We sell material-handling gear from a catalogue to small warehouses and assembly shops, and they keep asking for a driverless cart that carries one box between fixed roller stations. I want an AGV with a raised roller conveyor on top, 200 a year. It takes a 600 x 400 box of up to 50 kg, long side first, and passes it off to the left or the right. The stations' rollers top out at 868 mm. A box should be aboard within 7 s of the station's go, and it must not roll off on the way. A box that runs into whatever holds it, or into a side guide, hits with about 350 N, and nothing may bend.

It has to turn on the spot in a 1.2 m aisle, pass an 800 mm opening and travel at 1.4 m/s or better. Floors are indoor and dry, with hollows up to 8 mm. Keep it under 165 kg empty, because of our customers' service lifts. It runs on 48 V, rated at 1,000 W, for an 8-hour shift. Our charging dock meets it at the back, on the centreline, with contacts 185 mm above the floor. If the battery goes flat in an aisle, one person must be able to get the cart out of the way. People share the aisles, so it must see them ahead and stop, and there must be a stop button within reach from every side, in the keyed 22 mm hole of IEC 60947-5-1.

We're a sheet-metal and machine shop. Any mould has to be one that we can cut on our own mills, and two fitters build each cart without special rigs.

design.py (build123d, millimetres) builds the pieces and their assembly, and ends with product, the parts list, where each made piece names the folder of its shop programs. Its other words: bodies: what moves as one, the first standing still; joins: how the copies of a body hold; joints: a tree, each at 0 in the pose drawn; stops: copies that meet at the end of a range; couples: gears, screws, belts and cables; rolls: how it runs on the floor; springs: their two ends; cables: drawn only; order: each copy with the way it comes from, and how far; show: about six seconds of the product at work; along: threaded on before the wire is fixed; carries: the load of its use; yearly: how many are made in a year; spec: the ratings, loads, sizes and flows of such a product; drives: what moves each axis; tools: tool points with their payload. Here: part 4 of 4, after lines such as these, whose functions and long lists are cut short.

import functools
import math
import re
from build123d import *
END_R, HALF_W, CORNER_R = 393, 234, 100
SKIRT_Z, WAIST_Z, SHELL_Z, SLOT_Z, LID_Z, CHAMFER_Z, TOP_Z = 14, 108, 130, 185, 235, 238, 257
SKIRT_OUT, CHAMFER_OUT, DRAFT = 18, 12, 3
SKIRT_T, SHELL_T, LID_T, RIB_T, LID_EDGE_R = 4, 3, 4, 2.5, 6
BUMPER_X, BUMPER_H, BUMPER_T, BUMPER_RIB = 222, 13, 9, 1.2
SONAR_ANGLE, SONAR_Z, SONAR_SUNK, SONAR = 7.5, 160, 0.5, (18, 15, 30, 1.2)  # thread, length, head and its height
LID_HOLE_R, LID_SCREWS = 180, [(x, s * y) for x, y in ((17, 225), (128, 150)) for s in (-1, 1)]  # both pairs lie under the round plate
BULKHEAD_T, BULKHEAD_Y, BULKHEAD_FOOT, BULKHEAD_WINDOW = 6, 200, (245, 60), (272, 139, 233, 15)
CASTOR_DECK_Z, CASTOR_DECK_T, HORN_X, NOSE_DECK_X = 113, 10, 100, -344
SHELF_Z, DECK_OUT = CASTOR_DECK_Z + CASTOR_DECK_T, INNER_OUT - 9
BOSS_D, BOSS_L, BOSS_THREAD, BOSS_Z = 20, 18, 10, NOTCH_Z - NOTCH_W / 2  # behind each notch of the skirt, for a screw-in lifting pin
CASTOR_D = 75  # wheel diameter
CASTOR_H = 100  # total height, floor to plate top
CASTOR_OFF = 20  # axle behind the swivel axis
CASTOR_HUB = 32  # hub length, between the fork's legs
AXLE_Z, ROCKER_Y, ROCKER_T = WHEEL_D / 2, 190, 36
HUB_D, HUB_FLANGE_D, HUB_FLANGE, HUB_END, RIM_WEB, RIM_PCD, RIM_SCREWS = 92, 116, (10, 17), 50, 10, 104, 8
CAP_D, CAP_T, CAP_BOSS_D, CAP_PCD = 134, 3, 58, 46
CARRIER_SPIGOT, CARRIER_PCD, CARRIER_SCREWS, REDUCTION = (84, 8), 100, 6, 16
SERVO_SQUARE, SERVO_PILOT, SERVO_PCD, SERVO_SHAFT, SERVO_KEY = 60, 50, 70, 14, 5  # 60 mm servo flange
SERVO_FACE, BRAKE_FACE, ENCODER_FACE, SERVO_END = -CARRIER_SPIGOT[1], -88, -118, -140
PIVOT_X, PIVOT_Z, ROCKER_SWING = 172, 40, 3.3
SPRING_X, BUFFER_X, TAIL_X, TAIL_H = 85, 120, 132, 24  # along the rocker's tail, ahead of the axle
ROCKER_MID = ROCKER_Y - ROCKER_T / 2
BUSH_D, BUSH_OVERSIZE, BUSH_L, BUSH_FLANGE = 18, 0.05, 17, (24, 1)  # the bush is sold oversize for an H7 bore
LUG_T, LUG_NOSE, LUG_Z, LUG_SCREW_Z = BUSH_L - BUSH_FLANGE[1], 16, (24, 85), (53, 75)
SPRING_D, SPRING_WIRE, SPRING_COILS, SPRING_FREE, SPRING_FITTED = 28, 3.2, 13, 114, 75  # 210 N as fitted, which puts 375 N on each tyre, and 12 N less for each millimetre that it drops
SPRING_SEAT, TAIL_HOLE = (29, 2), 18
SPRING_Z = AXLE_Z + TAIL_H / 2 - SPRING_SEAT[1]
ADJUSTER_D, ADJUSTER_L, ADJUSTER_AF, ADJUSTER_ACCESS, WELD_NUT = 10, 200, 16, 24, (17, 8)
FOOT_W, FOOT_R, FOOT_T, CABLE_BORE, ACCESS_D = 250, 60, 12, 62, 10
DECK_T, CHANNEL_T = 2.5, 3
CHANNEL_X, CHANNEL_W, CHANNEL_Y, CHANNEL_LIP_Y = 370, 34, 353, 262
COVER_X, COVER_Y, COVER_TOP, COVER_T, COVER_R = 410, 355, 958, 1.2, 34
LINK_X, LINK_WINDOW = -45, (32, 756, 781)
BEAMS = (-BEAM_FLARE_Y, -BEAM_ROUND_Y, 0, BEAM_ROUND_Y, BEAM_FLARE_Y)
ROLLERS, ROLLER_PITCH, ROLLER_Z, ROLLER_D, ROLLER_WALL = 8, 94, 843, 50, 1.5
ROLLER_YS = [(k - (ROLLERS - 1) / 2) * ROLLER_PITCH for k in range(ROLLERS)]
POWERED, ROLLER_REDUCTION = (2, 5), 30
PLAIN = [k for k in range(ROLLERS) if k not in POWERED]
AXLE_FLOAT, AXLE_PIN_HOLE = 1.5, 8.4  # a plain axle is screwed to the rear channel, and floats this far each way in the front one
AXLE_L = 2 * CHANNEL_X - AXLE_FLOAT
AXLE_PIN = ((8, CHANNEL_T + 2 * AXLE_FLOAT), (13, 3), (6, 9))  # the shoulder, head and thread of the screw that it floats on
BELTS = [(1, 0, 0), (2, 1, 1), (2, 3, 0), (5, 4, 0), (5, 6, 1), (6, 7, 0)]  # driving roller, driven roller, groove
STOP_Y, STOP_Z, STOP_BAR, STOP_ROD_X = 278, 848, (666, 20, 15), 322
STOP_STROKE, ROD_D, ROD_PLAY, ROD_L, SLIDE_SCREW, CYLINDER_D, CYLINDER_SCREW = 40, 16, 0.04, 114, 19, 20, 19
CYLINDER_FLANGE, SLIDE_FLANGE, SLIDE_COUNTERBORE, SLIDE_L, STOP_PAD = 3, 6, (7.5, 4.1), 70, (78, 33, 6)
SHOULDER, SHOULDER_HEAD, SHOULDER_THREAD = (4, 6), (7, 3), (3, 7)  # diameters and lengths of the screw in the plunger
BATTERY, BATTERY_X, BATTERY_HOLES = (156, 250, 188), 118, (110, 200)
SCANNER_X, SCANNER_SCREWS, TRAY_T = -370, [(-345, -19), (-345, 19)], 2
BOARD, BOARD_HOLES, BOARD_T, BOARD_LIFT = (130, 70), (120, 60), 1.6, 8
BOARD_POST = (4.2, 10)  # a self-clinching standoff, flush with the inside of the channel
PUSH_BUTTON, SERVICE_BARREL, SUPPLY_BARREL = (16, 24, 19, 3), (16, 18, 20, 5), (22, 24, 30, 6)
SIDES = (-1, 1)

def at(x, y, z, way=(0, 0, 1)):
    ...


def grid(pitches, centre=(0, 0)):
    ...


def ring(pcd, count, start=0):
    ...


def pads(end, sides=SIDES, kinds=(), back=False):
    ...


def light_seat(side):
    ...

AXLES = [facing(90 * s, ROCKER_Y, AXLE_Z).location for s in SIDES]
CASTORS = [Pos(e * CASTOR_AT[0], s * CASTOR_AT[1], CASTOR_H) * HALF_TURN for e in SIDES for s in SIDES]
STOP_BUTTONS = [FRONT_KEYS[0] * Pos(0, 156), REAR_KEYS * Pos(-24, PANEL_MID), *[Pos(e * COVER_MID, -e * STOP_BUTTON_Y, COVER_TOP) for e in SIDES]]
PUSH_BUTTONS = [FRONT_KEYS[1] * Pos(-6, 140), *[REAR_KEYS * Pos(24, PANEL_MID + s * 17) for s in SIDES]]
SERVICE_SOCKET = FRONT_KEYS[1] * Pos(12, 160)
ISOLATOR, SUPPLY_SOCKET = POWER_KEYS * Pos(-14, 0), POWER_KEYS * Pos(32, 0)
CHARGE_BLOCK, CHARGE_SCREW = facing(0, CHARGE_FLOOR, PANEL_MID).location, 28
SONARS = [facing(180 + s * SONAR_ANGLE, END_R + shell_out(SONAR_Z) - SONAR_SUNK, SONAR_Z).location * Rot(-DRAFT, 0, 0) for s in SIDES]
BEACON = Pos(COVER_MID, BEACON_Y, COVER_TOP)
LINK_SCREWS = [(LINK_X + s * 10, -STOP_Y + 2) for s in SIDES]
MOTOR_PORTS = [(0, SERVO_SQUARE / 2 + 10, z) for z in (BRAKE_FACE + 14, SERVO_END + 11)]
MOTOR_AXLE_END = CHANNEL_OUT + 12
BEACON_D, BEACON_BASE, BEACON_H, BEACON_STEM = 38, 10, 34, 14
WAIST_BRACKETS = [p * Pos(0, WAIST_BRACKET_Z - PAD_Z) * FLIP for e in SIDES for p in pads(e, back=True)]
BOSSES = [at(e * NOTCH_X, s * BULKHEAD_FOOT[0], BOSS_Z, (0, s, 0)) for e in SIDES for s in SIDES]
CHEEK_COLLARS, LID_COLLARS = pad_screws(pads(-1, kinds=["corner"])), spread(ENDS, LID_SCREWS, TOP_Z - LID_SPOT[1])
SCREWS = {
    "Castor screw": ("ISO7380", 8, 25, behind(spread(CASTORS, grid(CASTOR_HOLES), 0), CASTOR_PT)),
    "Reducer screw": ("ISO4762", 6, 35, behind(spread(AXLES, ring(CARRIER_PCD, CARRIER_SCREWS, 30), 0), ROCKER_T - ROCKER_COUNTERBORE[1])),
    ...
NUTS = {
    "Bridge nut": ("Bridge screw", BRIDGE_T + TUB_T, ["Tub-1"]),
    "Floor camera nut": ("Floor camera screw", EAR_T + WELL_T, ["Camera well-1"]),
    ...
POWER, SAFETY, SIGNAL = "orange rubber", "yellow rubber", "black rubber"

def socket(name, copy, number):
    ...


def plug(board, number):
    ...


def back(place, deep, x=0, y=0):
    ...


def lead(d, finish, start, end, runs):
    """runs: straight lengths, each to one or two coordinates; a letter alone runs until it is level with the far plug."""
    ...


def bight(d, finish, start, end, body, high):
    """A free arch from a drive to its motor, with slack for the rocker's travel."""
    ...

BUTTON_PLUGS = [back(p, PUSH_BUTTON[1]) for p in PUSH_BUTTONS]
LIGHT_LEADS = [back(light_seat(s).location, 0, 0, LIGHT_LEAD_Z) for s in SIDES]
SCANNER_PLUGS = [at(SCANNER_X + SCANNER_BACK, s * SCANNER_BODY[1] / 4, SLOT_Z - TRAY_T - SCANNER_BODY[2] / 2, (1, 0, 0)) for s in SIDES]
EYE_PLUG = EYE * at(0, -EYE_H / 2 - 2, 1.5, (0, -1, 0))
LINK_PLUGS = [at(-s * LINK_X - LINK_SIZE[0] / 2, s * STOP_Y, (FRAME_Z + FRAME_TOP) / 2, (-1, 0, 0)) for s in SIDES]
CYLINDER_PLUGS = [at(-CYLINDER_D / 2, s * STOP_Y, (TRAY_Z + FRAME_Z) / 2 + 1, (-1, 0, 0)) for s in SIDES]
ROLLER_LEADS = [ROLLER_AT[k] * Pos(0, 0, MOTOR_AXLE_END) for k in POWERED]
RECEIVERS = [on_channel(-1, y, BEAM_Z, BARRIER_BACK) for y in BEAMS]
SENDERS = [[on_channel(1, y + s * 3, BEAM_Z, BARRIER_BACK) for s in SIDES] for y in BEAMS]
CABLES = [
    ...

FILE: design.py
    lead(4, SIGNAL, socket("Computer", 1, 3), socket("Floor camera", 1, 1), "z196 x224 x218z214 x z184 y z"),  # cameras
    lead(3, SIGNAL, socket("Computer", 1, 9), EYE_PLUG, "z182 y-64z188 z204 x256 x250z214 x-228 z128 x-392 y-20 xy-14 y z"),
    lead(4, SIGNAL, socket("Computer", 1, 8), SCANNER_PLUGS[0], "z176 x284z184 z204 x256 x248z214 x220 x212y-78 x-300 z y x"),  # scanner data
    lead(4, SIGNAL, socket("Computer", 1, 7), back(SERVICE_SOCKET, SERVICE_BARREL[1]), "z190 x270z194 z220 x242 x234y-102 x220 x212z214 x-270 x-278y x-300 z170 x-322 x-330z x"),  # service socket
    lead(3, SIGNAL, plug(1, 5), socket("Speaker", 1, 1), "x-214 y z160 x z"),  # speaker
    lead(3, SIGNAL, plug(1, 9), BUTTON_PLUGS[0], "x-322 y-132 z164 y z x"),  # start button
    lead(3, SIGNAL, plug(1, 13), back(SONARS[0], SONAR[1]), "x-320 y-12 y10z y28 x-352 x-374y x"),  # ultrasonic sensors
    lead(3, SIGNAL, plug(1, 11), back(SONARS[1], SONAR[1]), "x-334 y x-352 x-374z x"),
    lead(3, SIGNAL, plug(1, 14), LIGHT_LEADS[0], "x-318 z160 y-132 y-142z y-156 y-166x-312 y-204 y-214x y"),  # light strips
    lead(3, SIGNAL, plug(1, 16), LIGHT_LEADS[1], "x-316 y52 y66z y80 y90x-310 y204 y214x y"),
    lead(4, SIGNAL, plug(2, 4), CYLINDER_PLUGS[0], "y-208 x-390y-216 y-236 z758 x-368 x-360z750 x-206 x-202z728 x-52 y x-32 x-24z x"),  # stop cylinders
    lead(4, SIGNAL, plug(2, 3), CYLINDER_PLUGS[1], "y40 z830 x-390z822 z804 y230 z758 x-368 x-360z750 x-208 x-200z x-30 y x"),
    lead(3, SIGNAL, plug(2, 5), socket("Drive card", 1, 3), "y12 y6z874 y-218 z756 y-244 x-364 x-358z748 x-204 x-200z732 x200 x204z748 x360 x366z756 x380 x406y-226 z910 y-104 y-98z y x"),  # run, direction and creep, looped through
    lead(3, SIGNAL, socket("Drive card", 1, 1), socket("Drive card", 2, 3), "x398 z880 y z x"),
    lead(5, SIGNAL, socket("Drive card", 1, 2), ROLLER_LEADS[0], "x404 y-144 z878 z866y z x"),  # motor rollers
    lead(5, SIGNAL, socket("Drive card", 2, 2), ROLLER_LEADS[1], "x404 z y x"),
    lead(3, SIGNAL, plug(2, 8), LINK_PLUGS[0], "y-232 z756 x-364 x-358z750 x-200 y x-80 x-78z x"),  # optical links
    lead(3, SIGNAL, plug(2, 7), LINK_PLUGS[1], "y44 x-406 y236 x-384 z776 y240z770 z756 x-364 x-358z748 x-204 x-202z730 x12 z758 y256 y262z y x"),
    lead(3, SIGNAL, plug(2, 9), RECEIVERS[0], "y144 y154x-378 y172 z886 x-404 y-304 y-312z y x"),  # light receivers
    lead(3, SIGNAL, plug(2, 10), RECEIVERS[1], "y140 y150x-380 y168 x-404 y42 y32z848 y z x"),
    lead(3, SIGNAL, plug(2, 11), RECEIVERS[2], "y146 y156x-380 y174 x-404 y z x"),
    lead(3, SIGNAL, plug(2, 13), RECEIVERS[3], "y138 y148x-380 y166 z858 x-404 z y x"),
    lead(3, SIGNAL, plug(2, 12), RECEIVERS[4], "y138 y148x-380 y166 x-404 y294 y310z y x"),
    lead(3, SIGNAL, plug(2, 14), back(BEACON, BEACON_STEM), "y226 z756 x-364 x-358z748 x-206 x-200z734 x208 x210z752 x360 x366z762 x z928 y z"),  # beacon
    lead(3, SIGNAL, plug(2, 15), SENDERS[0][0], "y144 z938 y-238 z780 y-248z774 z756 x-364 x-358z748 x-204 x-200z732 x200 x204z748 x362 x368z760 x388 x402y-234 z815 y-330 z868 yz872 z x"),  # light senders, looped through
    lead(3, SIGNAL, SENDERS[0][1], SENDERS[1][0], "x402 y x"),
    lead(3, SIGNAL, SENDERS[1][1], SENDERS[2][0], "x406 z848 y z x"),
    lead(3, SIGNAL, SENDERS[2][1], SENDERS[3][0], "x404 y76 z910 y z x"),
    lead(3, SIGNAL, SENDERS[3][1], SENDERS[4][0], "x402 y x"),

    *[bight(d, finish, socket("Servo drive", n, number), AXLES[n - 1] * at(*port, (0, 1, 0)), body, high)  # motors with their brakes, and encoders
      for n, body in ((1, "left rocker"), (2, "right rocker")) for d, finish, number, port, high in ((7, POWER, 6, MOTOR_PORTS[0], 135), (5, SIGNAL, 5, MOTOR_PORTS[1], 145))],
]


def names(piece, count, first=1):
    return [f"{piece}-{k}" for k in range(first, first + count)]


def made(material, finish, *pieces):
    return {p: {"folder": p.lower().replace(" ", "_"), "material": material, "finish": finish} for p in pieces}


def bought(name, material, finish, grams, *threads):
    return {"bought": name, "material": material, "finish": finish, "grams": grams, **({"threads": list(threads)} if threads else {})}


COARSE = {3: 0.5, 4: 0.7, 5: 0.8, 6: 1, 10: 1.5, 12: 1.75}


def thread(male, d, start, end, spot=(0, 0), pitch=None):
    return {"male": male, "d": d, "pitch": pitch or COARSE[d], "from": [*spot, start], "to": [*spot, end]}


def standoff(d, length):
    return bought(f"hexagon standoff M{d} x {length}, male-female, steel", "steel", "zinc steel", round(0.02 * d * d * (length + d)), thread(True, d, 0, -2 * d), thread(False, d, length, length - 2 * d))


def put(copies, way=None, travel=None):
    copies = [copies] if isinstance(copies, str) else copies
    return {"put": copies, **({"from": [round(v, 6) for v in way], "travel": travel} if way else {})}


def outward(place, sign=1):
    return tuple(Plane(place).z_dir * sign)


def drive_in(name, first=1, count=None):
    """One step for each way that these screws come from."""
    length, places = SCREWS[name][2:]
    ways = {}
    for k in range(first, first + (count or len(places))):
        ways.setdefault(tuple(round(v, 6) + 0 for v in outward(places[k - 1])), []).append(f"{name}-{k}")
    return [put(copies, way, length + 1) for way, copies in ways.items()]


def under_column(name, high):
    """These screws come in sideways, between the fins."""
    quarters = {}
    for k, place in enumerate(SCREWS[name][3], 1):
        quarters.setdefault((math.copysign(END_R, place.position.X), math.copysign(END_R, place.position.Y)), []).append(f"{name}-{k}")
    return [{"put": copies, "path": [[0, 0, high], [x, y, 0]]} for (x, y), copies in quarters.items()]


def through_panel(front, back, place, reach):
    return [put(front, outward(place), reach), put(back, outward(place, -1), reach)]


def group(name, steps, way, travel):
    return [{"group": name, "steps": steps}, put("@" + name, way, travel)]


ABOVE, BELOW, AHEAD, ASTERN = (0, 0, 1), (0, 0, -1), (-1, 0, 0), (1, 0, 0)
HANDS = ("left", "right")
DARK, BLACK, WHITE, STEEL = "#3a3a3c paint", "#1e1e20 plastic", "#f4f4f4 paint", "zinc steel"
SERVO = "servo motor 400 W 48 V, 3000 rpm, 1.27 N m, 60 mm flange, with 24 V spring-applied brake of 0.5 to 0.75 N m and 17-bit encoder"
REDUCER = "planetary wheel hub reducer 16:1, two stages, 60 N m peak, with its bearings and lip seal"
CASTOR = "swivel castor, top plate 77 x 67, 75 x 25 polyurethane, short trail 20, 75 kg"
MOTOR_ROLLER_UNIT = "motor roller 50 mm, 24 V 50 W brushless with Hall sensors, planetary gearbox 30:1, two-groove head, 11 mm hexagon shaft with M12 thread, spring-loaded hexagon stub"
CYLINDER = "electric linear actuator 24 V 10 W, 50 N, 80 N at stall, 40 mm/s, stroke 40, self-locking, with two end switches and their PNP outputs, six-core lead"
STOP_UNIT = "emergency stop switch for a keyed 22 mm hole, with fluted head 30 or mushroom head 36, turn to release, 2 NC"
ISOLATOR_UNIT = "battery isolator switch 60 V 63 A, two poles, for a 22 mm hole, with two locating pegs"
BEACON_UNIT = "dome beacon 38 mm with white diodes, for a 22 mm hole, 24 V 2 W"

PIECES = {
    **made("mild steel S235", DARK, "Tub", "Bulkhead", "Front deck", "Rear deck", "Spring cradle", "Bridge", "Column foot", "Column tube", "End fin", "Side fin", "Head plate",
           "Battery tray", "Deck tray", "Cross member", "Stop pad", "Lifting boss", "Bumper bar", "Camera well"),
    **made("structural steel S355", DARK, "End member", "Front channel", "Rear channel"),
    **made("mild steel S235", STEEL, "Waist bracket", "Charge bracket"),
    **made("steel DC01", DARK, "Harness shelf", "Tie bar", "Cable trough"),
    **made("steel DC01", WHITE, "Cover face", "Front cover rim", "Rear cover rim"),
    **made("steel C45", "steel", "Pivot pin"),
    **made("free-cutting steel 11SMnPb30", STEEL, "Spring cap", "Roller axle"),
    **made("free-cutting steel 11SMnPb30", "blackened steel", "Screw collar"),
    **made("spring steel", "blackened steel", "Spring"),
    **made("stainless steel 304", "stainless steel", "Roller tube", "Guide", "Guide post", "Castor shim"),
    **made("hardened shaft steel", "steel", "Stop rod"),
    **made("aluminium 6061-T6", "aluminium", "Rocker", "Pivot bracket", "Rim", "Stop bar", "Stop coupling", "Slide block", "Castor spacer"),
    **made("aluminium 6061-T6", WHITE, "Hub cap"),
    **made("aluminium 6061-T6", "#444446 paint", "Plate half", "Edge bracket"),
    **made("aluminium 6063-T6", DARK, "Tail rail", "Left rail", "Right rail"),
    **made("aluminium 5052-H32", "#141414 paint", "Scanner tray"),
    **made("ABS", "#444446 plastic", "Front lid", "Lid"),
    **made("ABS", "#d6d6d8 plastic", "Tail shell", "Left side panel", "Right side panel"),
    **made("ABS", "#f2f2f4 plastic", "Front skirt", "Rear skirt"),
    **made("ABS", "#28282a plastic", "Left cheek", "Right cheek", "Front panel", "Rear panel"),
    **made("PA12", "#28282a plastic", "Arch trim A", "Arch trim B"),
    **made("acetal (POM)", BLACK, "Roller head", "Roller cap", "Axle bush"),
    **made("rubber NR", "black rubber", "Tyre"),
    **made("FR4", "green", "IO board"),
    **{name: {"bought": f"{kind} {'M' * (kind != 'TAPPING')}{d}x{length}"} for name, (kind, d, length, _) in SCREWS.items()},
    **{name: {"bought": "{} M{}x{}".format(*SCREWS[name]), "finish": "blackened steel"} for name in ("Waist screw", "Lid screw", "Plate screw", "Edge bracket screw", "Scanner screw", "Scanner tray screw")},
    **{name: bought("connector bolt M6 x 10, flat head 14.5 x 2, 4 mm hex socket", "steel", "blackened steel", 4, thread(True, 6, 0, -10)) for name in ("Axle screw", "Cover top screw")},
    **{name: {"bought": f"CLINCH M{SCREWS[screw][1]}"} for name, (screw, _, _) in NUTS.items()},
    **{name: {"bought": f"self-adhesive rubber edging, U-profile for a {t:g} mm wall, cut to length", "material": "rubber", "finish": "black rubber", "flexible": True}
       for name, t in (("Bulkhead guard", BULKHEAD_T), ("Deck grommet", CASTOR_DECK_T), ("Foot grommet", FOOT_T), ("Duct guard", DECK_T), ("Riser guard", DECK_T + CHANNEL_T))},
    "Head grommet": {"bought": f"split cable entry gland IP54 for a {CABLE_BORE} mm hole, with six slit seals", "material": "rubber", "finish": "black rubber", "flexible": True},
    "Body screw": bought("socket cap screw M5 x 16 with captive washer 15 x 1", "steel", STEEL, 5, thread(True, 5, 0, -SCREWS["Body screw"][2])),
    "Shoulder screw": bought("shoulder screw 4 x 6, M3, 12.9", "alloy steel 12.9", "blackened steel", 1.7, thread(True, SHOULDER_THREAD[0], 0, -SHOULDER_THREAD[1])),
    "Axle shoulder screw": bought("low-head shoulder screw 8 x 6, M6, head 13 x 3", "steel", STEEL, 7, thread(True, AXLE_PIN[2][0], 0, -AXLE_PIN[2][1])),
    "Stop buffer": bought("self-adhesive hollow D-profile 15 x 12, wall 1.2, EPDM 55 Shore A, cut to length", "rubber EPDM", "#b4b4b6 plastic", 40),
    "Lid plug": bought("hole plug 12 mm, flat head 15.5, panel 0.8 to 3.2", "pa66", "#444446 plastic", 0.64),
    "Board post": {"bought": f"STANDOFF M3x{BOARD_POST[1]}"},
    "Weld nut": bought(f"hexagon weld nut M{ADJUSTER_D}, DIN 929, unplated", "steel", DARK, 10, thread(False, ADJUSTER_D, 0, WELD_NUT[1])),
    "Adjusting screw": {"bought": f"ISO4017 M{ADJUSTER_D}x{ADJUSTER_L}"},
    "Lock nut": {"bought": f"ISO7040 M{ADJUSTER_D}"},
    "Axle nut": {"bought": "ISO4035 M12"},
    "Roller bearing inner ring": {"bought": "BEARING 6002"},
    "Roller bearing outer ring": {"bought": "BEARING 6002"},
    "Castor plate": bought(CASTOR, "steel", STEEL, 153),
    "Castor fork": bought(CASTOR, "steel", STEEL, 194),
    "Castor wheel": bought(CASTOR, "polyurethane", "dark grey plastic", 87),
    "Pivot bush": bought("flanged composite bush 16 x 18 x 17, flange 24", "bronze", "bronze", 8.3),
    "Buffer": bought("rubber buffer 20 x 15, one stud M6 x 10", "rubber", "black rubber", 11, thread(True, 6, 0, -10)),
    "Motor stator": bought(SERVO, "aluminium", "#202022 paint", 850),
    "Motor rotor": bought(SERVO, "steel", "steel", 400),
    "Motor brake": bought(SERVO, "steel", "blackened steel", 430),
    "Motor encoder": bought(SERVO, "PA6", BLACK, 90),
    "Reducer carrier": bought(REDUCER, "steel", "blackened steel", 1350, *[thread(False, 6, 0, HUB_FLANGE[0] - 1, p) for p in ring(CARRIER_PCD, CARRIER_SCREWS, 30)],
                              *[thread(False, 5, SERVO_FACE, SERVO_FACE + 12, p) for p in ring(SERVO_PCD, 4, 45)]),
    "Reducer sun": bought(REDUCER, "steel", "steel", 95),
    "Reducer hub": bought(REDUCER, "steel", "blackened steel", 1100, *[thread(False, 5, *HUB_FLANGE[::-1], p) for p in ring(RIM_PCD, RIM_SCREWS)],
                          *[thread(False, 3, HUB_END, HUB_END - 6, p) for p in ring(CAP_PCD, 3, 90)]),
    "Hub bearing inner ring": bought(REDUCER, "steel", "steel", 30),
    "Hub bearing outer ring": bought(REDUCER, "steel", "steel", 50),
    "Hub seal": bought(REDUCER, "rubber", "black rubber", 14),
    "Motor roller tube": bought(MOTOR_ROLLER_UNIT, "stainless steel", "stainless steel", 1400),
    "Motor roller head": bought(MOTOR_ROLLER_UNIT, "PA6", BLACK, 55),
    "Motor roller stator": bought(MOTOR_ROLLER_UNIT, "steel", "steel", 900, thread(True, 12, CHANNEL_X, MOTOR_AXLE_END)),
    "Motor roller rotor": bought(MOTOR_ROLLER_UNIT, "steel", "steel", 200),
    "Motor roller stub": bought(MOTOR_ROLLER_UNIT, "steel", "steel", 60),
    "Belt": bought("conveyor round belt 5 x 295, endless polyurethane cord", "TPU", "black rubber", 7),  # stretched to 323
    "Stop cylinder": bought(CYLINDER, "aluminium", "#202022 paint", 130),
    "Stop plunger": bought(CYLINDER, "stainless steel", "stainless steel", 35, thread(False, SHOULDER_THREAD[0], 0, -SHOULDER_THREAD[1] - 2)),
    "Slide bush": bought("long linear ball bush 16 x 28 x 70 with oval flange, sealed, 1230 N, 19 N m", "steel", "nickel", 180),
    "Battery": bought("LiFePO4 battery pack 48 V 24 Ah, with BMS protection and its CAN interface, thermistor, and a touch-proof blind-mate plug, whose fused charging poles the dock's pilot contacts switch on", "steel", "#28508c paint", 12000,
                      *[thread(False, 5, 0, 12, p) for p in grid(BATTERY_HOLES)]),
    "Battery socket": bought("blind-mate battery socket 60 V 80 A, touch-proof, four poles, two pilots and three CAN pins, insert floating 3 mm", "PA6", BLACK, 120),
    "Servo drive": bought("servo drive 48 V, 12 A, 36 A peak, CANopen, with inrush limiter, brake output, safe stop 1, safe torque off and safe encoder output", "aluminium", "aluminium", 600),
    "Contactor": bought("DC contactor 60 V 80 A, coil 24 V 3 W, with mirror contact", "PA6", BLACK, 220),
    "Fuse holder": bought("three-way fuse holder 58 V, with slow fuses of 30 A, 20 A and 10 A, the last two on one feed", "PA6", BLACK, 120),
    "Branch fuse block": bought("blade fuse block 32 V, two feeds and six ways, with fuses of 2, 2, 3, 3, 5 and 10 A", "PA6", BLACK, 110),
    "Converter": bought("DC-DC converter 48 V to 24 V, 10 A, current-limited", "aluminium", "aluminium", 280),
    "Computer": bought("fanless navigation computer 24 V 20 W, with Wi-Fi, CAN and inertial unit", "aluminium", "#50555a paint", 650),
    "Safety controller": bought("two-channel safety controller 24 V 4 W, with two safe speed and direction inputs, timed outputs and 10 A relay outputs", "PC", "yellow plastic", 260),
    "Floor camera": bought("floor code camera with ring light, 24 V 3 W", "aluminium", "#202022 paint", 130),
    "Speaker": bought("boxed voice sounder 24 V 3 W", "ABS", BLACK, 90),
    "Drive card": bought("motor roller drive card 24 V 4 A, with two preset speeds", "ABS", "grey plastic", 90),
    "Scanner": bought("safety laser scanner 270 degrees, with switched field sets, 24 V 4 W", "PC", "#303032 plastic", 230, *[thread(False, 3, 0, -9, (x - SCANNER_X, y)) for x, y in SCANNER_SCREWS]),
    "Obstacle camera": bought("time-of-flight obstacle camera 24 V 2 W", "PC", "#0c0c0c plastic", 15),
    "Ultrasonic sensor": bought("ultrasonic sensor M18, flat head, 24 V 0.5 W", "PBT", "#303032 plastic", 14, thread(True, SONAR[0], 0, -SONAR[1], pitch=1)),
    "Light sender": bought("light barrier sender M12, 24 V 0.4 W, with its lock nut", "PBT", BLACK, 12, thread(True, 12, 0, -11, pitch=1)),
    "Light receiver": bought("light barrier receiver M12, 24 V PNP, with its lock nut", "PBT", BLACK, 12, thread(True, 12, 0, -11, pitch=1)),
    "Optical link": bought("optical receiver for the station's ready signal, 24 V 1 W, PNP", "PC", "#101010 plastic", 40, *[thread(False, 3, 0, -9, (x - LINK_X, 0)) for x, y in LINK_SCREWS]),
    "Stop button": bought(STOP_UNIT, "PA6", "#c8323a plastic", 23, thread(True, 22, 0, -12, pitch=1.5)),
    "Mushroom button": bought(STOP_UNIT, "PA6", "#c8323a plastic", 26, thread(True, 22, 0, -12, pitch=1.5)),
    "Stop contacts": bought(STOP_UNIT, "PA6", "grey plastic", 32, thread(False, 22, 0, -12, pitch=1.5)),
    "Push button": bought("momentary button for a 16 mm hole, flat stainless head 19, with plug, 24 V 2 A", "stainless steel", "stainless steel", 14, thread(True, 16, 0, -15, pitch=1)),
    "Service socket": bought("M12 Ethernet panel socket, 16 mm hole", "brass", "blackened steel", 18, thread(True, 16, 0, -15, pitch=1)),
    "Supply socket": bought("touch-proof charging socket 60 V 20 A, two poles, for a keyed 22 mm hole, with cap", "PA6", BLACK, 30, thread(True, 22, -RIB_T, -SUPPLY_BARREL[1], pitch=1.5)),
    "Button nut": bought("thin panel nut M16x1, hexagon 19, 2.5 thick, brass", "brass", "nickel", 2.4, thread(False, 16, 0, 2.5, pitch=1)),
    "Sensor nut": bought("thin panel nut M18x1, hexagon 24, 4 thick, brass", "brass", "nickel", 8, thread(False, SONAR[0], 0, 4, pitch=1)),
    **{name: bought("thin panel nut M22x1.5, hexagon 27, 3 thick, brass", "brass", "nickel", 6, thread(False, 22, 0, 3, pitch=1.5)) for name in ("Beacon nut", "Socket nut")},
    "Isolator knob": bought(ISOLATOR_UNIT, "PA6", BLACK, 22, thread(True, 22, 0, -12, pitch=1.5)),
    "Isolator switch": bought(ISOLATOR_UNIT, "PA6", BLACK, 110, thread(False, 22, 0, -12, pitch=1.5)),
    "Charge block": bought("dock charging contact block 60 V 30 A, four pads", "PA6", "#8c8c8c plastic", 110, *[thread(False, 4, 0, 9, (s * CHARGE_SCREW, 0)) for s in SIDES]),
    "Beacon base": bought(BEACON_UNIT, "PC", "#3a3a3c plastic", 18, thread(True, 22, 0, -BEACON_STEM, pitch=1.5)),
    "Beacon dome": bought(BEACON_UNIT, "PC", "white plastic", 12),
    "Light strip": bought("light bar with green diodes, 24 V 2 W, 114 x 15, self-adhesive", "PC", "#28f000 plastic", 14),
    "Bumper": bought("safety contact edge 13 x 9, self-adhesive, formed to the skirt", "rubber", "black rubber", 90),
    "Board standoff": standoff(3, BOARD_LIFT),
    "Scanner post": standoff(4, SLOT_Z - TRAY_T - SHELF_Z),
}

BODIES, JOINTS, JOINS, COUPLES, STOPS, SPRINGS, DRIVES = {"chassis": ["Tub-1"]}, [], [], [], [], [], []
ROLLING = []


def hinge(name, on, copies, point, axis, **more):
    BODIES[name] = copies
    JOINTS.append({"name": name, "type": "hinge", "on": on, "moves": name, "at": list(point), "axis": list(axis), **more})


def join(kind, first, *others):
    JOINS.extend([first, other, kind] for other in others)


def clinched(sheet):
    """The steps that press a piece's nuts in; they are joined as they go."""
    steps = [put(sheet)]
    for name, (screw, _, sheets) in NUTS.items():
        places = SCREWS[screw][3]
        own = [k for k in range(len(places)) if sheets[k * len(sheets) // len(places)] == sheet]
        if own:
            copies = [f"{name}-{k + 1}" for k in own]
            join("press", sheet, *copies)
            steps.append(put(copies, outward(places[own[0]], -1), 2))
    return steps


# Frame, column, deck frame and covers are arc-welded; the body ends are bonded with a toughened acrylic
FRAME_STEPS = [*clinched("Tub-1"), *group("camera well", clinched("Camera well-1"), ABOVE, 230), put(["Harness shelf-1", "Tie bar-1"], ABOVE, 50), put("Bulkhead-1", AHEAD, 20), put("Bulkhead-2", ASTERN, 20),
               *[step for n, s in enumerate(SIDES, 1) for step in group(f"cradle {n}", [put(f"Spring cradle-{n}"), put(f"Weld nut-{n}", ABOVE, 10)], (0, s, 0), 60)],
               *[put(f"Lifting boss-{n}", outward(place), 20) for n, place in enumerate(BOSSES, 1)],
               put(["Front deck-1", "Bumper bar-1"], AHEAD, 130), put(["Rear deck-1", "Bumper bar-2"], ASTERN, 130),
               put("Bulkhead guard-1", AHEAD, 10), put("Bulkhead guard-2", ASTERN, 10), put(names("Deck grommet", 2), ABOVE, 15)]
for n, (first, second) in enumerate(((1, 2), (2, 1)), 1):
    join("weld", f"Spring cradle-{n}", f"Weld nut-{n}")
    join("weld", f"Bulkhead-{n}", f"Bumper bar-{n}", *names("Lifting boss", 2, 2 * n - 1))
    join("snap", ("Front lid-1", "Lid-1")[n - 1], *names("Lid plug", 2, 2 * n - 1))
    join("weld", f"Cross member-{n}", *names("Stop pad", 2, 2 * n - 1))
    join("weld", f"End member-{first}", f"Stop pad-{2 * n - 1}")
    join("weld", f"End member-{second}", f"Stop pad-{2 * n}")
    join("weld", f"End member-{n}", *names("Cable trough", 2, 2 * n - 1))
    join("glue", f"End member-{n}", *names("Riser guard", 2, 2 * n - 1))
join("press", "Front channel-1", *names("Board post", 4))
join("weld", "Tub-1", *names("Bulkhead", 2), *names("Spring cradle", 2), "Camera well-1", "Harness shelf-1", "Tie bar-1")
join("weld", "Deck tray-1", *names("Cable trough", 4))
join("weld", "Bulkhead-1", "Front deck-1")
join("weld", "Bulkhead-2", "Rear deck-1")
join("weld", "Column tube-1", "Column foot-1", "Head plate-1", *names("End fin", 2), *names("Side fin", 2))
for flange in ("Column foot-1", "Head plate-1"):
    join("weld", flange, *names("End fin", 2), *names("Side fin", 2))
for member in names("Cross member", 2):
    join("weld", member, "Deck tray-1", *names("End member", 2))
join("weld", "Cover face-1", "Front cover rim-1")
join("weld", "Cover face-2", "Rear cover rim-1")
join("weld", "Guide-1", *names("Guide post", 3))
join("weld", "Guide-2", *names("Guide post", 3, 4))
join("glue", "Front skirt-1", "Front panel-1", "Left cheek-1", "Right cheek-1", "Left rail-1", "Right rail-1", "Bumper-1", "Arch trim B-1", "Arch trim A-2")
join("glue", "Left side panel-1", "Left rail-1", "Left cheek-1", "Arch trim B-1")
join("glue", "Right side panel-1", "Right rail-1", "Right cheek-1", "Arch trim A-2")
join("glue", "Left cheek-1", "Front panel-1", "Light strip-1")
join("glue", "Right cheek-1", "Front panel-1", "Light strip-2")
join("glue", "Rear skirt-1", "Tail rail-1", "Bumper-2", "Arch trim A-1", "Arch trim B-2")
join("glue", "Tail shell-1", "Tail rail-1", "Rear panel-1", "Arch trim A-1", "Arch trim B-2")

DRIVE_STEPS, WHEEL_STEPS, STOP_STEPS, MOTOR_ROLLER_STEPS, ROLLER_STEPS = [], [], [], [], []
for n, (hand, s) in enumerate(zip(HANDS, SIDES), 1):
    rocker, wheel, rotor, stop = f"{hand} rocker", f"{hand} wheel", f"{hand} rotor", f"{hand} stop"
    two = lambda piece: names(piece, 2, 2 * n - 1)
    axle, out, inward = (0, s * ROCKER_Y, AXLE_Z), (0, s, 0), (0, -s, 0)
    motor = [f"Motor {part}-{n}" for part in ("stator", "brake", "encoder")]
    carrier = [f"Reducer carrier-{n}", f"Hub seal-{n}", *two("Hub bearing inner ring")]
    hub = [f"Reducer hub-{n}", *two("Hub bearing outer ring")]
    arm = [f"Rocker-{n}", f"Pivot pin-{n}", *two("Pin screw"), *two("Buffer"), *motor, *carrier, *names("Reducer screw", CARRIER_SCREWS, CARRIER_SCREWS * (n - 1) + 1), *names("Motor screw", 4, 4 * n - 3)]
    hinge(rocker, "chassis", arm, (PIVOT_X, s * ROCKER_MID, PIVOT_Z), (0, 1, 0), range=[-ROCKER_SWING, ROCKER_SWING])
    STOPS += [{"joint": rocker, "at": way * ROCKER_SWING, "between": [buffer, f"Spring cradle-{n}"]} for way, buffer in zip((1, -1), two("Buffer"))]
    hinge(wheel, rocker, [*hub, f"Rim-{n}", f"Tyre-{n}", f"Hub cap-{n}", *names("Rim screw", RIM_SCREWS, RIM_SCREWS * (n - 1) + 1), *names("Hub cap screw", 3, 3 * n - 2)], axle, (0, -1, 0))
    hinge(rotor, rocker, [f"Motor rotor-{n}", f"Reducer sun-{n}"], axle, (0, -1, 0))
    join("clamp", f"Rocker-{n}", f"Pivot pin-{n}")
    blocks = list(zip(two("Pivot bracket"), two("Pivot bush")))  # the inner one, and the outer
    for bracket, bush in blocks:
        join("press", bracket, bush)
    join("overmould", f"Tyre-{n}", f"Rim-{n}")
    COUPLES.append({"follows": rotor, "drive": wheel, "ratio": -REDUCTION, "between": [f"Reducer sun-{n}", f"Reducer hub-{n}"], "unit": True})
    SPRINGS.append({"copy": f"Spring-{n}", "from": [rocker, [-SPRING_X, s * ROCKER_MID, SPRING_Z]], "to": ["chassis", [-SPRING_X, s * ROCKER_MID, SPRING_Z + SPRING_FITTED]]})
    DRIVES.append({"joint": wheel, "by": [f"Motor stator-{n}", f"Motor rotor-{n}"], "rated": 18, "peak": 54, "speed": 3000 * 6 / REDUCTION, "brake": True})
    ROLLING.append([wheel, f"Tyre-{n}"])
    # The inner pillow block comes up through the battery hatch, and the pin goes into it through the tub's wall
    DRIVE_STEPS += [
        {"group": f"{hand} inner bearing", "steps": [put(blocks[0][0]), put(blocks[0][1], out, 20)]},
        {"put": [f"@{hand} inner bearing"], "path": [[0, -s * (BUSH_L + 3), 0], [0, 0, -LUG_Z[1]]]}, put(f"Pivot pin-{n}", out, 130),
        *group(f"{hand} drive", [put(f"Rocker-{n}"), put(two("Buffer")[0], ABOVE, 12), put(two("Buffer")[1], BELOW, 12),
                                 put([*carrier, *hub, f"Reducer sun-{n}"], out, 12), *drive_in("Reducer screw", CARRIER_SCREWS * (n - 1) + 1, CARRIER_SCREWS),
                                 put([*motor, f"Motor rotor-{n}"], inward, 62), *drive_in("Motor screw", 4 * n - 3, 4)], out, 220),
        {"group": f"{hand} outer bearing", "steps": [put(blocks[1][0]), put(blocks[1][1], inward, 20)]},
        {"put": [f"@{hand} outer bearing"], "path": [[0, s * (BUSH_L + 1), 0], [-BOSS_D, 0, 0], [0, s * 60, 0]]}]
    # The spring goes in at its free length; the lock nut, run down the adjusting screw from above, compresses it
    WHEEL_STEPS += [
        {"group": f"{hand} spring", "steps": [put(f"Spring-{n}"), put(f"Spring cap-{n}", ABOVE, 20)]},
        {"put": [f"@{hand} spring"], "path": [[0, 0, SPRING_SEAT[1] + 1], [0, s * 100, 0]]},
        put(f"Adjusting screw-{n}", BELOW, ADJUSTER_L + 1), put(f"Lock nut-{n}", ABOVE, 80),
        *group(f"{hand} rim", [put(f"Rim-{n}"), {"put": [f"Tyre-{n}"], "in_place": "poured"}], out, 45),  # the rubber is pressed and cured onto the rim
        *drive_in("Rim screw", RIM_SCREWS * (n - 1) + 1, RIM_SCREWS),
        put(f"Hub cap-{n}", out, 10), *drive_in("Hub cap screw", 3 * n - 2, 3)]

    join("glue", f"Stop bar-{n}", f"Stop buffer-{n}")
    BODIES[stop] = [f"Stop bar-{n}", f"Stop buffer-{n}", f"Stop plunger-{n}", f"Stop coupling-{n}", f"Shoulder screw-{n}", *two("Stop rod"), *two("Stop bar screw"), *two("Coupling screw")]
    JOINTS.append({"name": stop, "type": "slide", "on": "chassis", "moves": stop, "at": [0, s * STOP_Y, STOP_Z], "axis": [0, 0, 1], "range": [0, STOP_STROKE]})
    DRIVES.append({"joint": stop, "by": [f"Stop cylinder-{n}", f"Stop plunger-{n}"], "rated": 50, "peak": 80, "speed": 40, "brake": True})
    STOP_STEPS += [put(f"Optical link-{n}", inward, 40), *drive_in("Link screw", 2 * n - 1, 2), put(f"Edge bracket-{n}", out, 10), *drive_in("Edge bracket screw", 2 * n - 1, 2),
                   put([f"Stop cylinder-{n}", f"Stop plunger-{n}"], ABOVE, 70), *drive_in("Cylinder screw", 2 * n - 1, 2), put(two("Slide block"), ABOVE, 10), put(two("Slide bush"), ABOVE, SLIDE_L), *drive_in("Slide screw", 4 * n - 3, 4),
                   put(two("Stop rod"), ABOVE, ROD_L), put(f"Stop coupling-{n}", ABOVE, 10), put(f"Shoulder screw-{n}", ABOVE, 20), put(f"Stop bar-{n}", ABOVE, 10),
                   put(f"Stop buffer-{n}", inward, 10), *drive_in("Stop bar screw", 2 * n - 1, 2), *drive_in("Coupling screw", 2 * n - 1, 2)]

for n, place in enumerate(CASTORS, 1):
    hinge(f"castor {n}", "chassis", [f"Castor fork-{n}"], place.position, ABOVE)
    hinge(f"castor wheel {n}", f"castor {n}", [f"Castor wheel-{n}"], (place * Pos(-CASTOR_OFF, 0, CASTOR_D / 2 - CASTOR_H)).position, (0, -1, 0))
    ROLLING.append([f"castor wheel {n}", f"Castor wheel-{n}"])

ROLLER_HEADS, ROLLER_TUBES = {}, {}
for k, y in enumerate(ROLLER_YS):
    roller, axis = f"roller {k + 1}", (0, y, ROLLER_Z)
    if k in POWERED:
        n = POWERED.index(k) + 1
        head, tube, stator, rotor, stub = (f"Motor roller {part}-{n}" for part in ("head", "tube", "stator", "rotor", "stub"))
        hinge(roller, "chassis", [tube, head], axis, ASTERN)
        hinge(f"{roller} rotor", "chassis", [rotor], axis, ASTERN)
        join("press", tube, head)
        COUPLES.append({"follows": f"{roller} rotor", "drive": roller, "ratio": ROLLER_REDUCTION, "between": [rotor, tube], "unit": True})
        DRIVES.append({"joint": roller, "by": [stator, rotor], "rated": 4, "peak": 5.5, "speed": 3000 * 6 / ROLLER_REDUCTION, "brake": False})  # the peak is at the card's 4 A
        MOTOR_ROLLER_STEPS += [put([tube, head, stator, rotor, stub], AHEAD, 20), put(f"Axle nut-{n}", ASTERN, 15)]
    else:
        n = PLAIN.index(k) + 1
        head, tube, cap, axle = (f"Roller {part}-{n}" for part in ("head", "tube", "cap", "axle"))
        hinge(roller, "chassis", [tube, head, cap, *names("Roller bearing outer ring", 2, 2 * n - 1)], axis, ASTERN)
        steps = [put(tube)]
        for m, housing, way in ((2 * n - 1, head, AHEAD), (2 * n, cap, ASTERN)):
            inner, outer, bush = f"Roller bearing inner ring-{m}", f"Roller bearing outer ring-{m}", f"Axle bush-{m}"
            join("press", tube, housing)
            join("crimp", tube, housing)
            join("press", housing, outer)
            join("press", bush, inner)
            steps += [put(housing, way, 20), put([inner, outer], way, 12), put(bush, way, 12)]
        ROLLER_STEPS += [{"group": roller, "steps": [*steps, put(axle, ASTERN, AXLE_L)]}, {"put": [f"@{roller}"], "path": [[-AXLE_FLOAT / 2, 0, 0], [0, 0, 130]]},
                         *drive_in("Axle screw", n, 1), put(f"Axle shoulder screw-{n}", AHEAD, 20)]
    ROLLER_HEADS[k], ROLLER_TUBES[k] = head, tube
for n, (a, b, _) in enumerate(BELTS, 1):
    COUPLES.append({"follows": f"roller {b + 1}", "drive": f"roller {a + 1}", "between": [ROLLER_HEADS[a], ROLLER_HEADS[b]], "belt": f"Belt-{n}"})


def waist_steps(first, count):
    return [step for n in range(first, first + count) for step in (put(f"Waist bracket-{n}", outward(WAIST_BRACKETS[n - 1]), 10), *drive_in("Waist screw", 2 * n - 1, 2))]


NOSE_STEPS = [put("Front panel-1"), *through_panel("Mushroom button-1", "Stop contacts-1", STOP_BUTTONS[0], 30), *through_panel("Push button-1", "Button nut-1", PUSH_BUTTONS[0], 30),
              *through_panel("Service socket-1", "Button nut-4", SERVICE_SOCKET, 30), *[step for n, p in enumerate(SONARS, 1) for step in through_panel(f"Ultrasonic sensor-{n}", f"Sensor nut-{n}", p, 16)],
              put("Obstacle camera-1", ASTERN, 15), *drive_in("Camera screw"), put("Front skirt-1", BELOW, 20), put(["Left rail-1", "Right rail-1"], ABOVE, 15),
              put(["Left cheek-1", "Right cheek-1"], ABOVE, 75), put("Left side panel-1", (0, -1, 0), 10), put("Right side panel-1", (0, 1, 0), 10),
              put("Arch trim B-1", (0, -1, 0), 15), put("Arch trim A-2", (0, 1, 0), 15), put("Bumper-1", AHEAD, 200),
              *[put(f"Light strip-{n}", outward(light_seat(s).location), 10) for n, s in enumerate(SIDES, 1)],
              *[put(f"Screw collar-{n}", outward(place), 10) for n, place in enumerate(CHEEK_COLLARS, 1)], *waist_steps(1, len(pads(-1)))]
TAIL_STEPS = [put("Rear panel-1"), *through_panel("Mushroom button-2", "Stop contacts-2", STOP_BUTTONS[1], 30),
              *[step for n in (2, 3) for step in through_panel(f"Push button-{n}", f"Button nut-{n}", PUSH_BUTTONS[n - 1], 30)], *through_panel("Isolator knob-1", "Isolator switch-1", ISOLATOR, 40),
              *through_panel("Supply socket-1", "Socket nut-1", SUPPLY_SOCKET, 40),
              put("Charge block-1", ASTERN, 45), put("Charge bracket-1", AHEAD, 40), *drive_in("Charge block screw"), put("Tail shell-1", ASTERN, 60), put("Tail rail-1", BELOW, 15), put("Rear skirt-1", BELOW, 15),
              put("Arch trim A-1", (0, -1, 0), 15), put("Arch trim B-2", (0, 1, 0), 15), put("Bumper-2", ASTERN, 200), *waist_steps(len(pads(-1)) + 1, len(pads(1)))]
COLUMN_STEPS = [put("Column foot-1"), put("Column tube-1", ABOVE, 10), put([*names("End fin", 2), *names("Side fin", 2)], ABOVE, 460), put("Head plate-1", ABOVE, 15), put("Foot grommet-1", BELOW, 15)]
DECK_STEPS = [put("Deck tray-1")]
for n, s in enumerate(SIDES, 1):
    DECK_STEPS += group(f"cross member {n}", [*clinched(f"Cross member-{n}"), put(names("Stop pad", 2, 2 * n - 1), (0, -s, 0), 40)], ABOVE, 10)
for n, way in enumerate((AHEAD, ASTERN), 1):
    DECK_STEPS += group(f"end member {n}", clinched(f"End member-{n}"), way, 10)
DECK_STEPS += [put(names("Cable trough", 4), ABOVE, 50), put(names("Duct guard", 2), AHEAD, 10), put(names("Duct guard", 2, 3), ASTERN, 10)]


def channel_steps(n, channel, way, more=()):
    return [*group(f"channel {n}", [*clinched(channel), *more], way, 50), *drive_in("Channel screw", 6 * n - 5, 6), put(names("Riser guard", 2, 2 * n - 1), way, 30)]


def guide_steps(n, way, sensors):
    inward = tuple(-v for v in way)
    return [put(names(sensors, len(BEAMS)), way, 15), *group(f"guide {n}", [put(f"Guide-{n}"), put(names("Guide post", 3, 3 * n - 2), way, 10)], inward, 30), *drive_in("Guide screw", 3 * n - 2, 3)]


def board_steps(n, way):
    return [put(f"IO board-{n}", way, 10), *drive_in("Board screw", 4 * n - 3, 4)]


def cover_steps(n, rim, way, more=()):
    return group(f"cover {n}", [put(f"Cover face-{n}"), put(rim, tuple(-v for v in way), 45), *through_panel(f"Stop button-{n}", f"Stop contacts-{n + 2}", STOP_BUTTONS[n + 1], 15), *more], way, 50)


ORDER = [
    *FRAME_STEPS,
    put(names("Castor shim", 4), BELOW, 110), put(names("Castor spacer", 4), BELOW, 110),
    *[put([f"Castor {part}-{n}" for part in ("plate", "fork", "wheel")], BELOW, 110) for n in range(1, 5)],
    # These screws come in beside the forks, which are swivelled aside for the driver
    *[{"put": names("Castor screw", 8, first)[k::2], "path": [[0, 0, -26], [0, -s * CASTOR_HUB, 0], [e * END_R / 2, 0, 0]]} for first, e in zip((1, 9), SIDES) for k, s in enumerate(SIDES)],
    *DRIVE_STEPS, *drive_in("Bracket screw"), *drive_in("Pin screw"), *WHEEL_STEPS,
    put([*names("Servo drive", 2), *names("Contactor", 2), "Floor camera-1", "Speaker-1"], ABOVE, 230), *drive_in("Floor camera screw"),
    put(["Safety controller-1", "Computer-1", *names("Converter", 2), "Fuse holder-1", "Branch fuse block-1"], ABOVE, 130), *drive_in("Unit screw"), put(names("Board standoff", 4), ABOVE, 8), *board_steps(1, ABOVE),
    put(names("Scanner post", 4), ABOVE, 10), *group("scanner", [put("Scanner tray-1"), put("Scanner-1", BELOW, 50), *drive_in("Scanner screw")], ABOVE, 50), *drive_in("Scanner tray screw"),
    *group("bridge", [put("Bridge-1"), put("Battery socket-1", BELOW, 10), *drive_in("Battery socket screw")], ABOVE, 40), *drive_in("Bridge screw"),
    *group("column", COLUMN_STEPS, ABOVE, 10), *under_column("Foot screw", 25),
    *group("nose", NOSE_STEPS, AHEAD, 420), *group("tail", TAIL_STEPS, ASTERN, 420), *drive_in("Body screw"),
    *[step for n, (half, e) in enumerate(zip(("Front lid-1", "Lid-1"), SIDES)) for step in (
        {"group": f"lid {n + 1}", "steps": [put(half), put(names("Screw collar", len(LID_SCREWS), len(CHEEK_COLLARS) + n * len(LID_SCREWS) + 1), ABOVE, 5)]},
        {"put": [f"@lid {n + 1}"], "path": [[0, 0, 30], [e * END_R, 0, 0]]})],
    *under_column("Lid screw", 15), put(names("Lid plug", 4), ABOVE, 12),
    put("Plate half-1", AHEAD, 130), put("Plate half-2", ASTERN, 130), *under_column("Plate screw", 25),
    *group("deck frame", DECK_STEPS, ABOVE, 10), *drive_in("Head screw"), put("Head grommet-1", ABOVE, 15), *STOP_STEPS,
    # Each motor roller is nutted to the rear channel and takes its two belts before the front channel closes over the stubs
    *channel_steps(2, "Rear channel-1", ASTERN), *MOTOR_ROLLER_STEPS, *channel_steps(1, "Front channel-1", AHEAD, [put(names("Board post", 4), ASTERN, 12)]),
    # The plain rollers drop in one by one, each through its belts, are screwed to the rear channel and pinned in the front one; with the guides off, they come out the same way
    *ROLLER_STEPS, *[{"put": [belt], "in_place": "wound"} for belt in names("Belt", len(BELTS))],  # the belts are listed after their rollers
    *guide_steps(2, ASTERN, "Light sender"), *guide_steps(1, AHEAD, "Light receiver"),
    put(names("Drive card", 2), ASTERN, 35), *drive_in("Card screw"), *board_steps(2, AHEAD),

    *cover_steps(1, "Front cover rim-1", AHEAD), *cover_steps(2, "Rear cover rim-1", ASTERN, through_panel(["Beacon base-1", "Beacon dome-1"], "Beacon nut-1", BEACON, 16)),
    *drive_in("Cover screw"), *drive_in("Cover top screw"),
    # The robot stands on trestles by pins in its lifting bosses; a lift table raises the battery on its tray, and it plugs itself in.
    # It is charged at the dock or through the supply socket, and changed in this way only when it is worn out.
    *group("battery", [put("Battery tray-1"), put("Battery-1", ABOVE, 10), *drive_in("Battery screw")], BELOW, 230), *drive_in("Hatch screw"),
]

PAYLOAD, KNOCK = 50, 350  # kg; N of a box that runs at full speed against a stop's buffer, or against a guide
product = {
    "name": "AGV with raised roller conveyor",
    "yearly": 200,
    "pieces": PIECES,
    "bodies": BODIES,
    "joins": JOINS,
    "joints": JOINTS,
    "couples": COUPLES,
    "stops": STOPS,
    "springs": SPRINGS,
    "drives": DRIVES,
    "rolls": {"along": list(AHEAD), "wheels": ROLLING},
    "tools": [{"on": "Roller axle-3", "at": [0, 0, ROLLER_Z + ROLLER_D / 2], "payload_kg": PAYLOAD}],  # the box stands on top of the rollers, and their axles bear it
    "carries": [{"on": [ROLLER_TUBES[k] for k in range(2, 6)], "newtons": 10 * PAYLOAD}],
    "cables": CABLES,
    "order": ORDER,
    "show": [{"move": {"left stop": STOP_STROKE, "right stop": STOP_STROKE}, "seconds": 1}, {"move": {"roll": 500}, "seconds": 1.5}, {"move": {"left stop": 0}, "seconds": 1},
             *[{"move": {f"roller {k + 1}": turn for k in POWERED}, "seconds": seconds, "steady": True} for turn, seconds in ((720, 1.2), (120, 1), (60, 0.6))],
             {"move": {"left stop": STOP_STROKE}, "seconds": 1}, {"move": {"roll": 800}, "seconds": 1.2}],
    "spec": {"size": [2 * (END_R + SKIRT_OUT + BUMPER_T), 2 * COVER_Y, COVER_TOP + BEACON_H], "grams": 130000, "volts": 48, "watts": 1000, "run_hours": 8,
             "loads": [{"on": "Stop bar-1", "newtons": KNOCK, "way": [0, -1, 0]}, {"on": "Guide-1", "newtons": KNOCK, "way": list(AHEAD)}]},
}
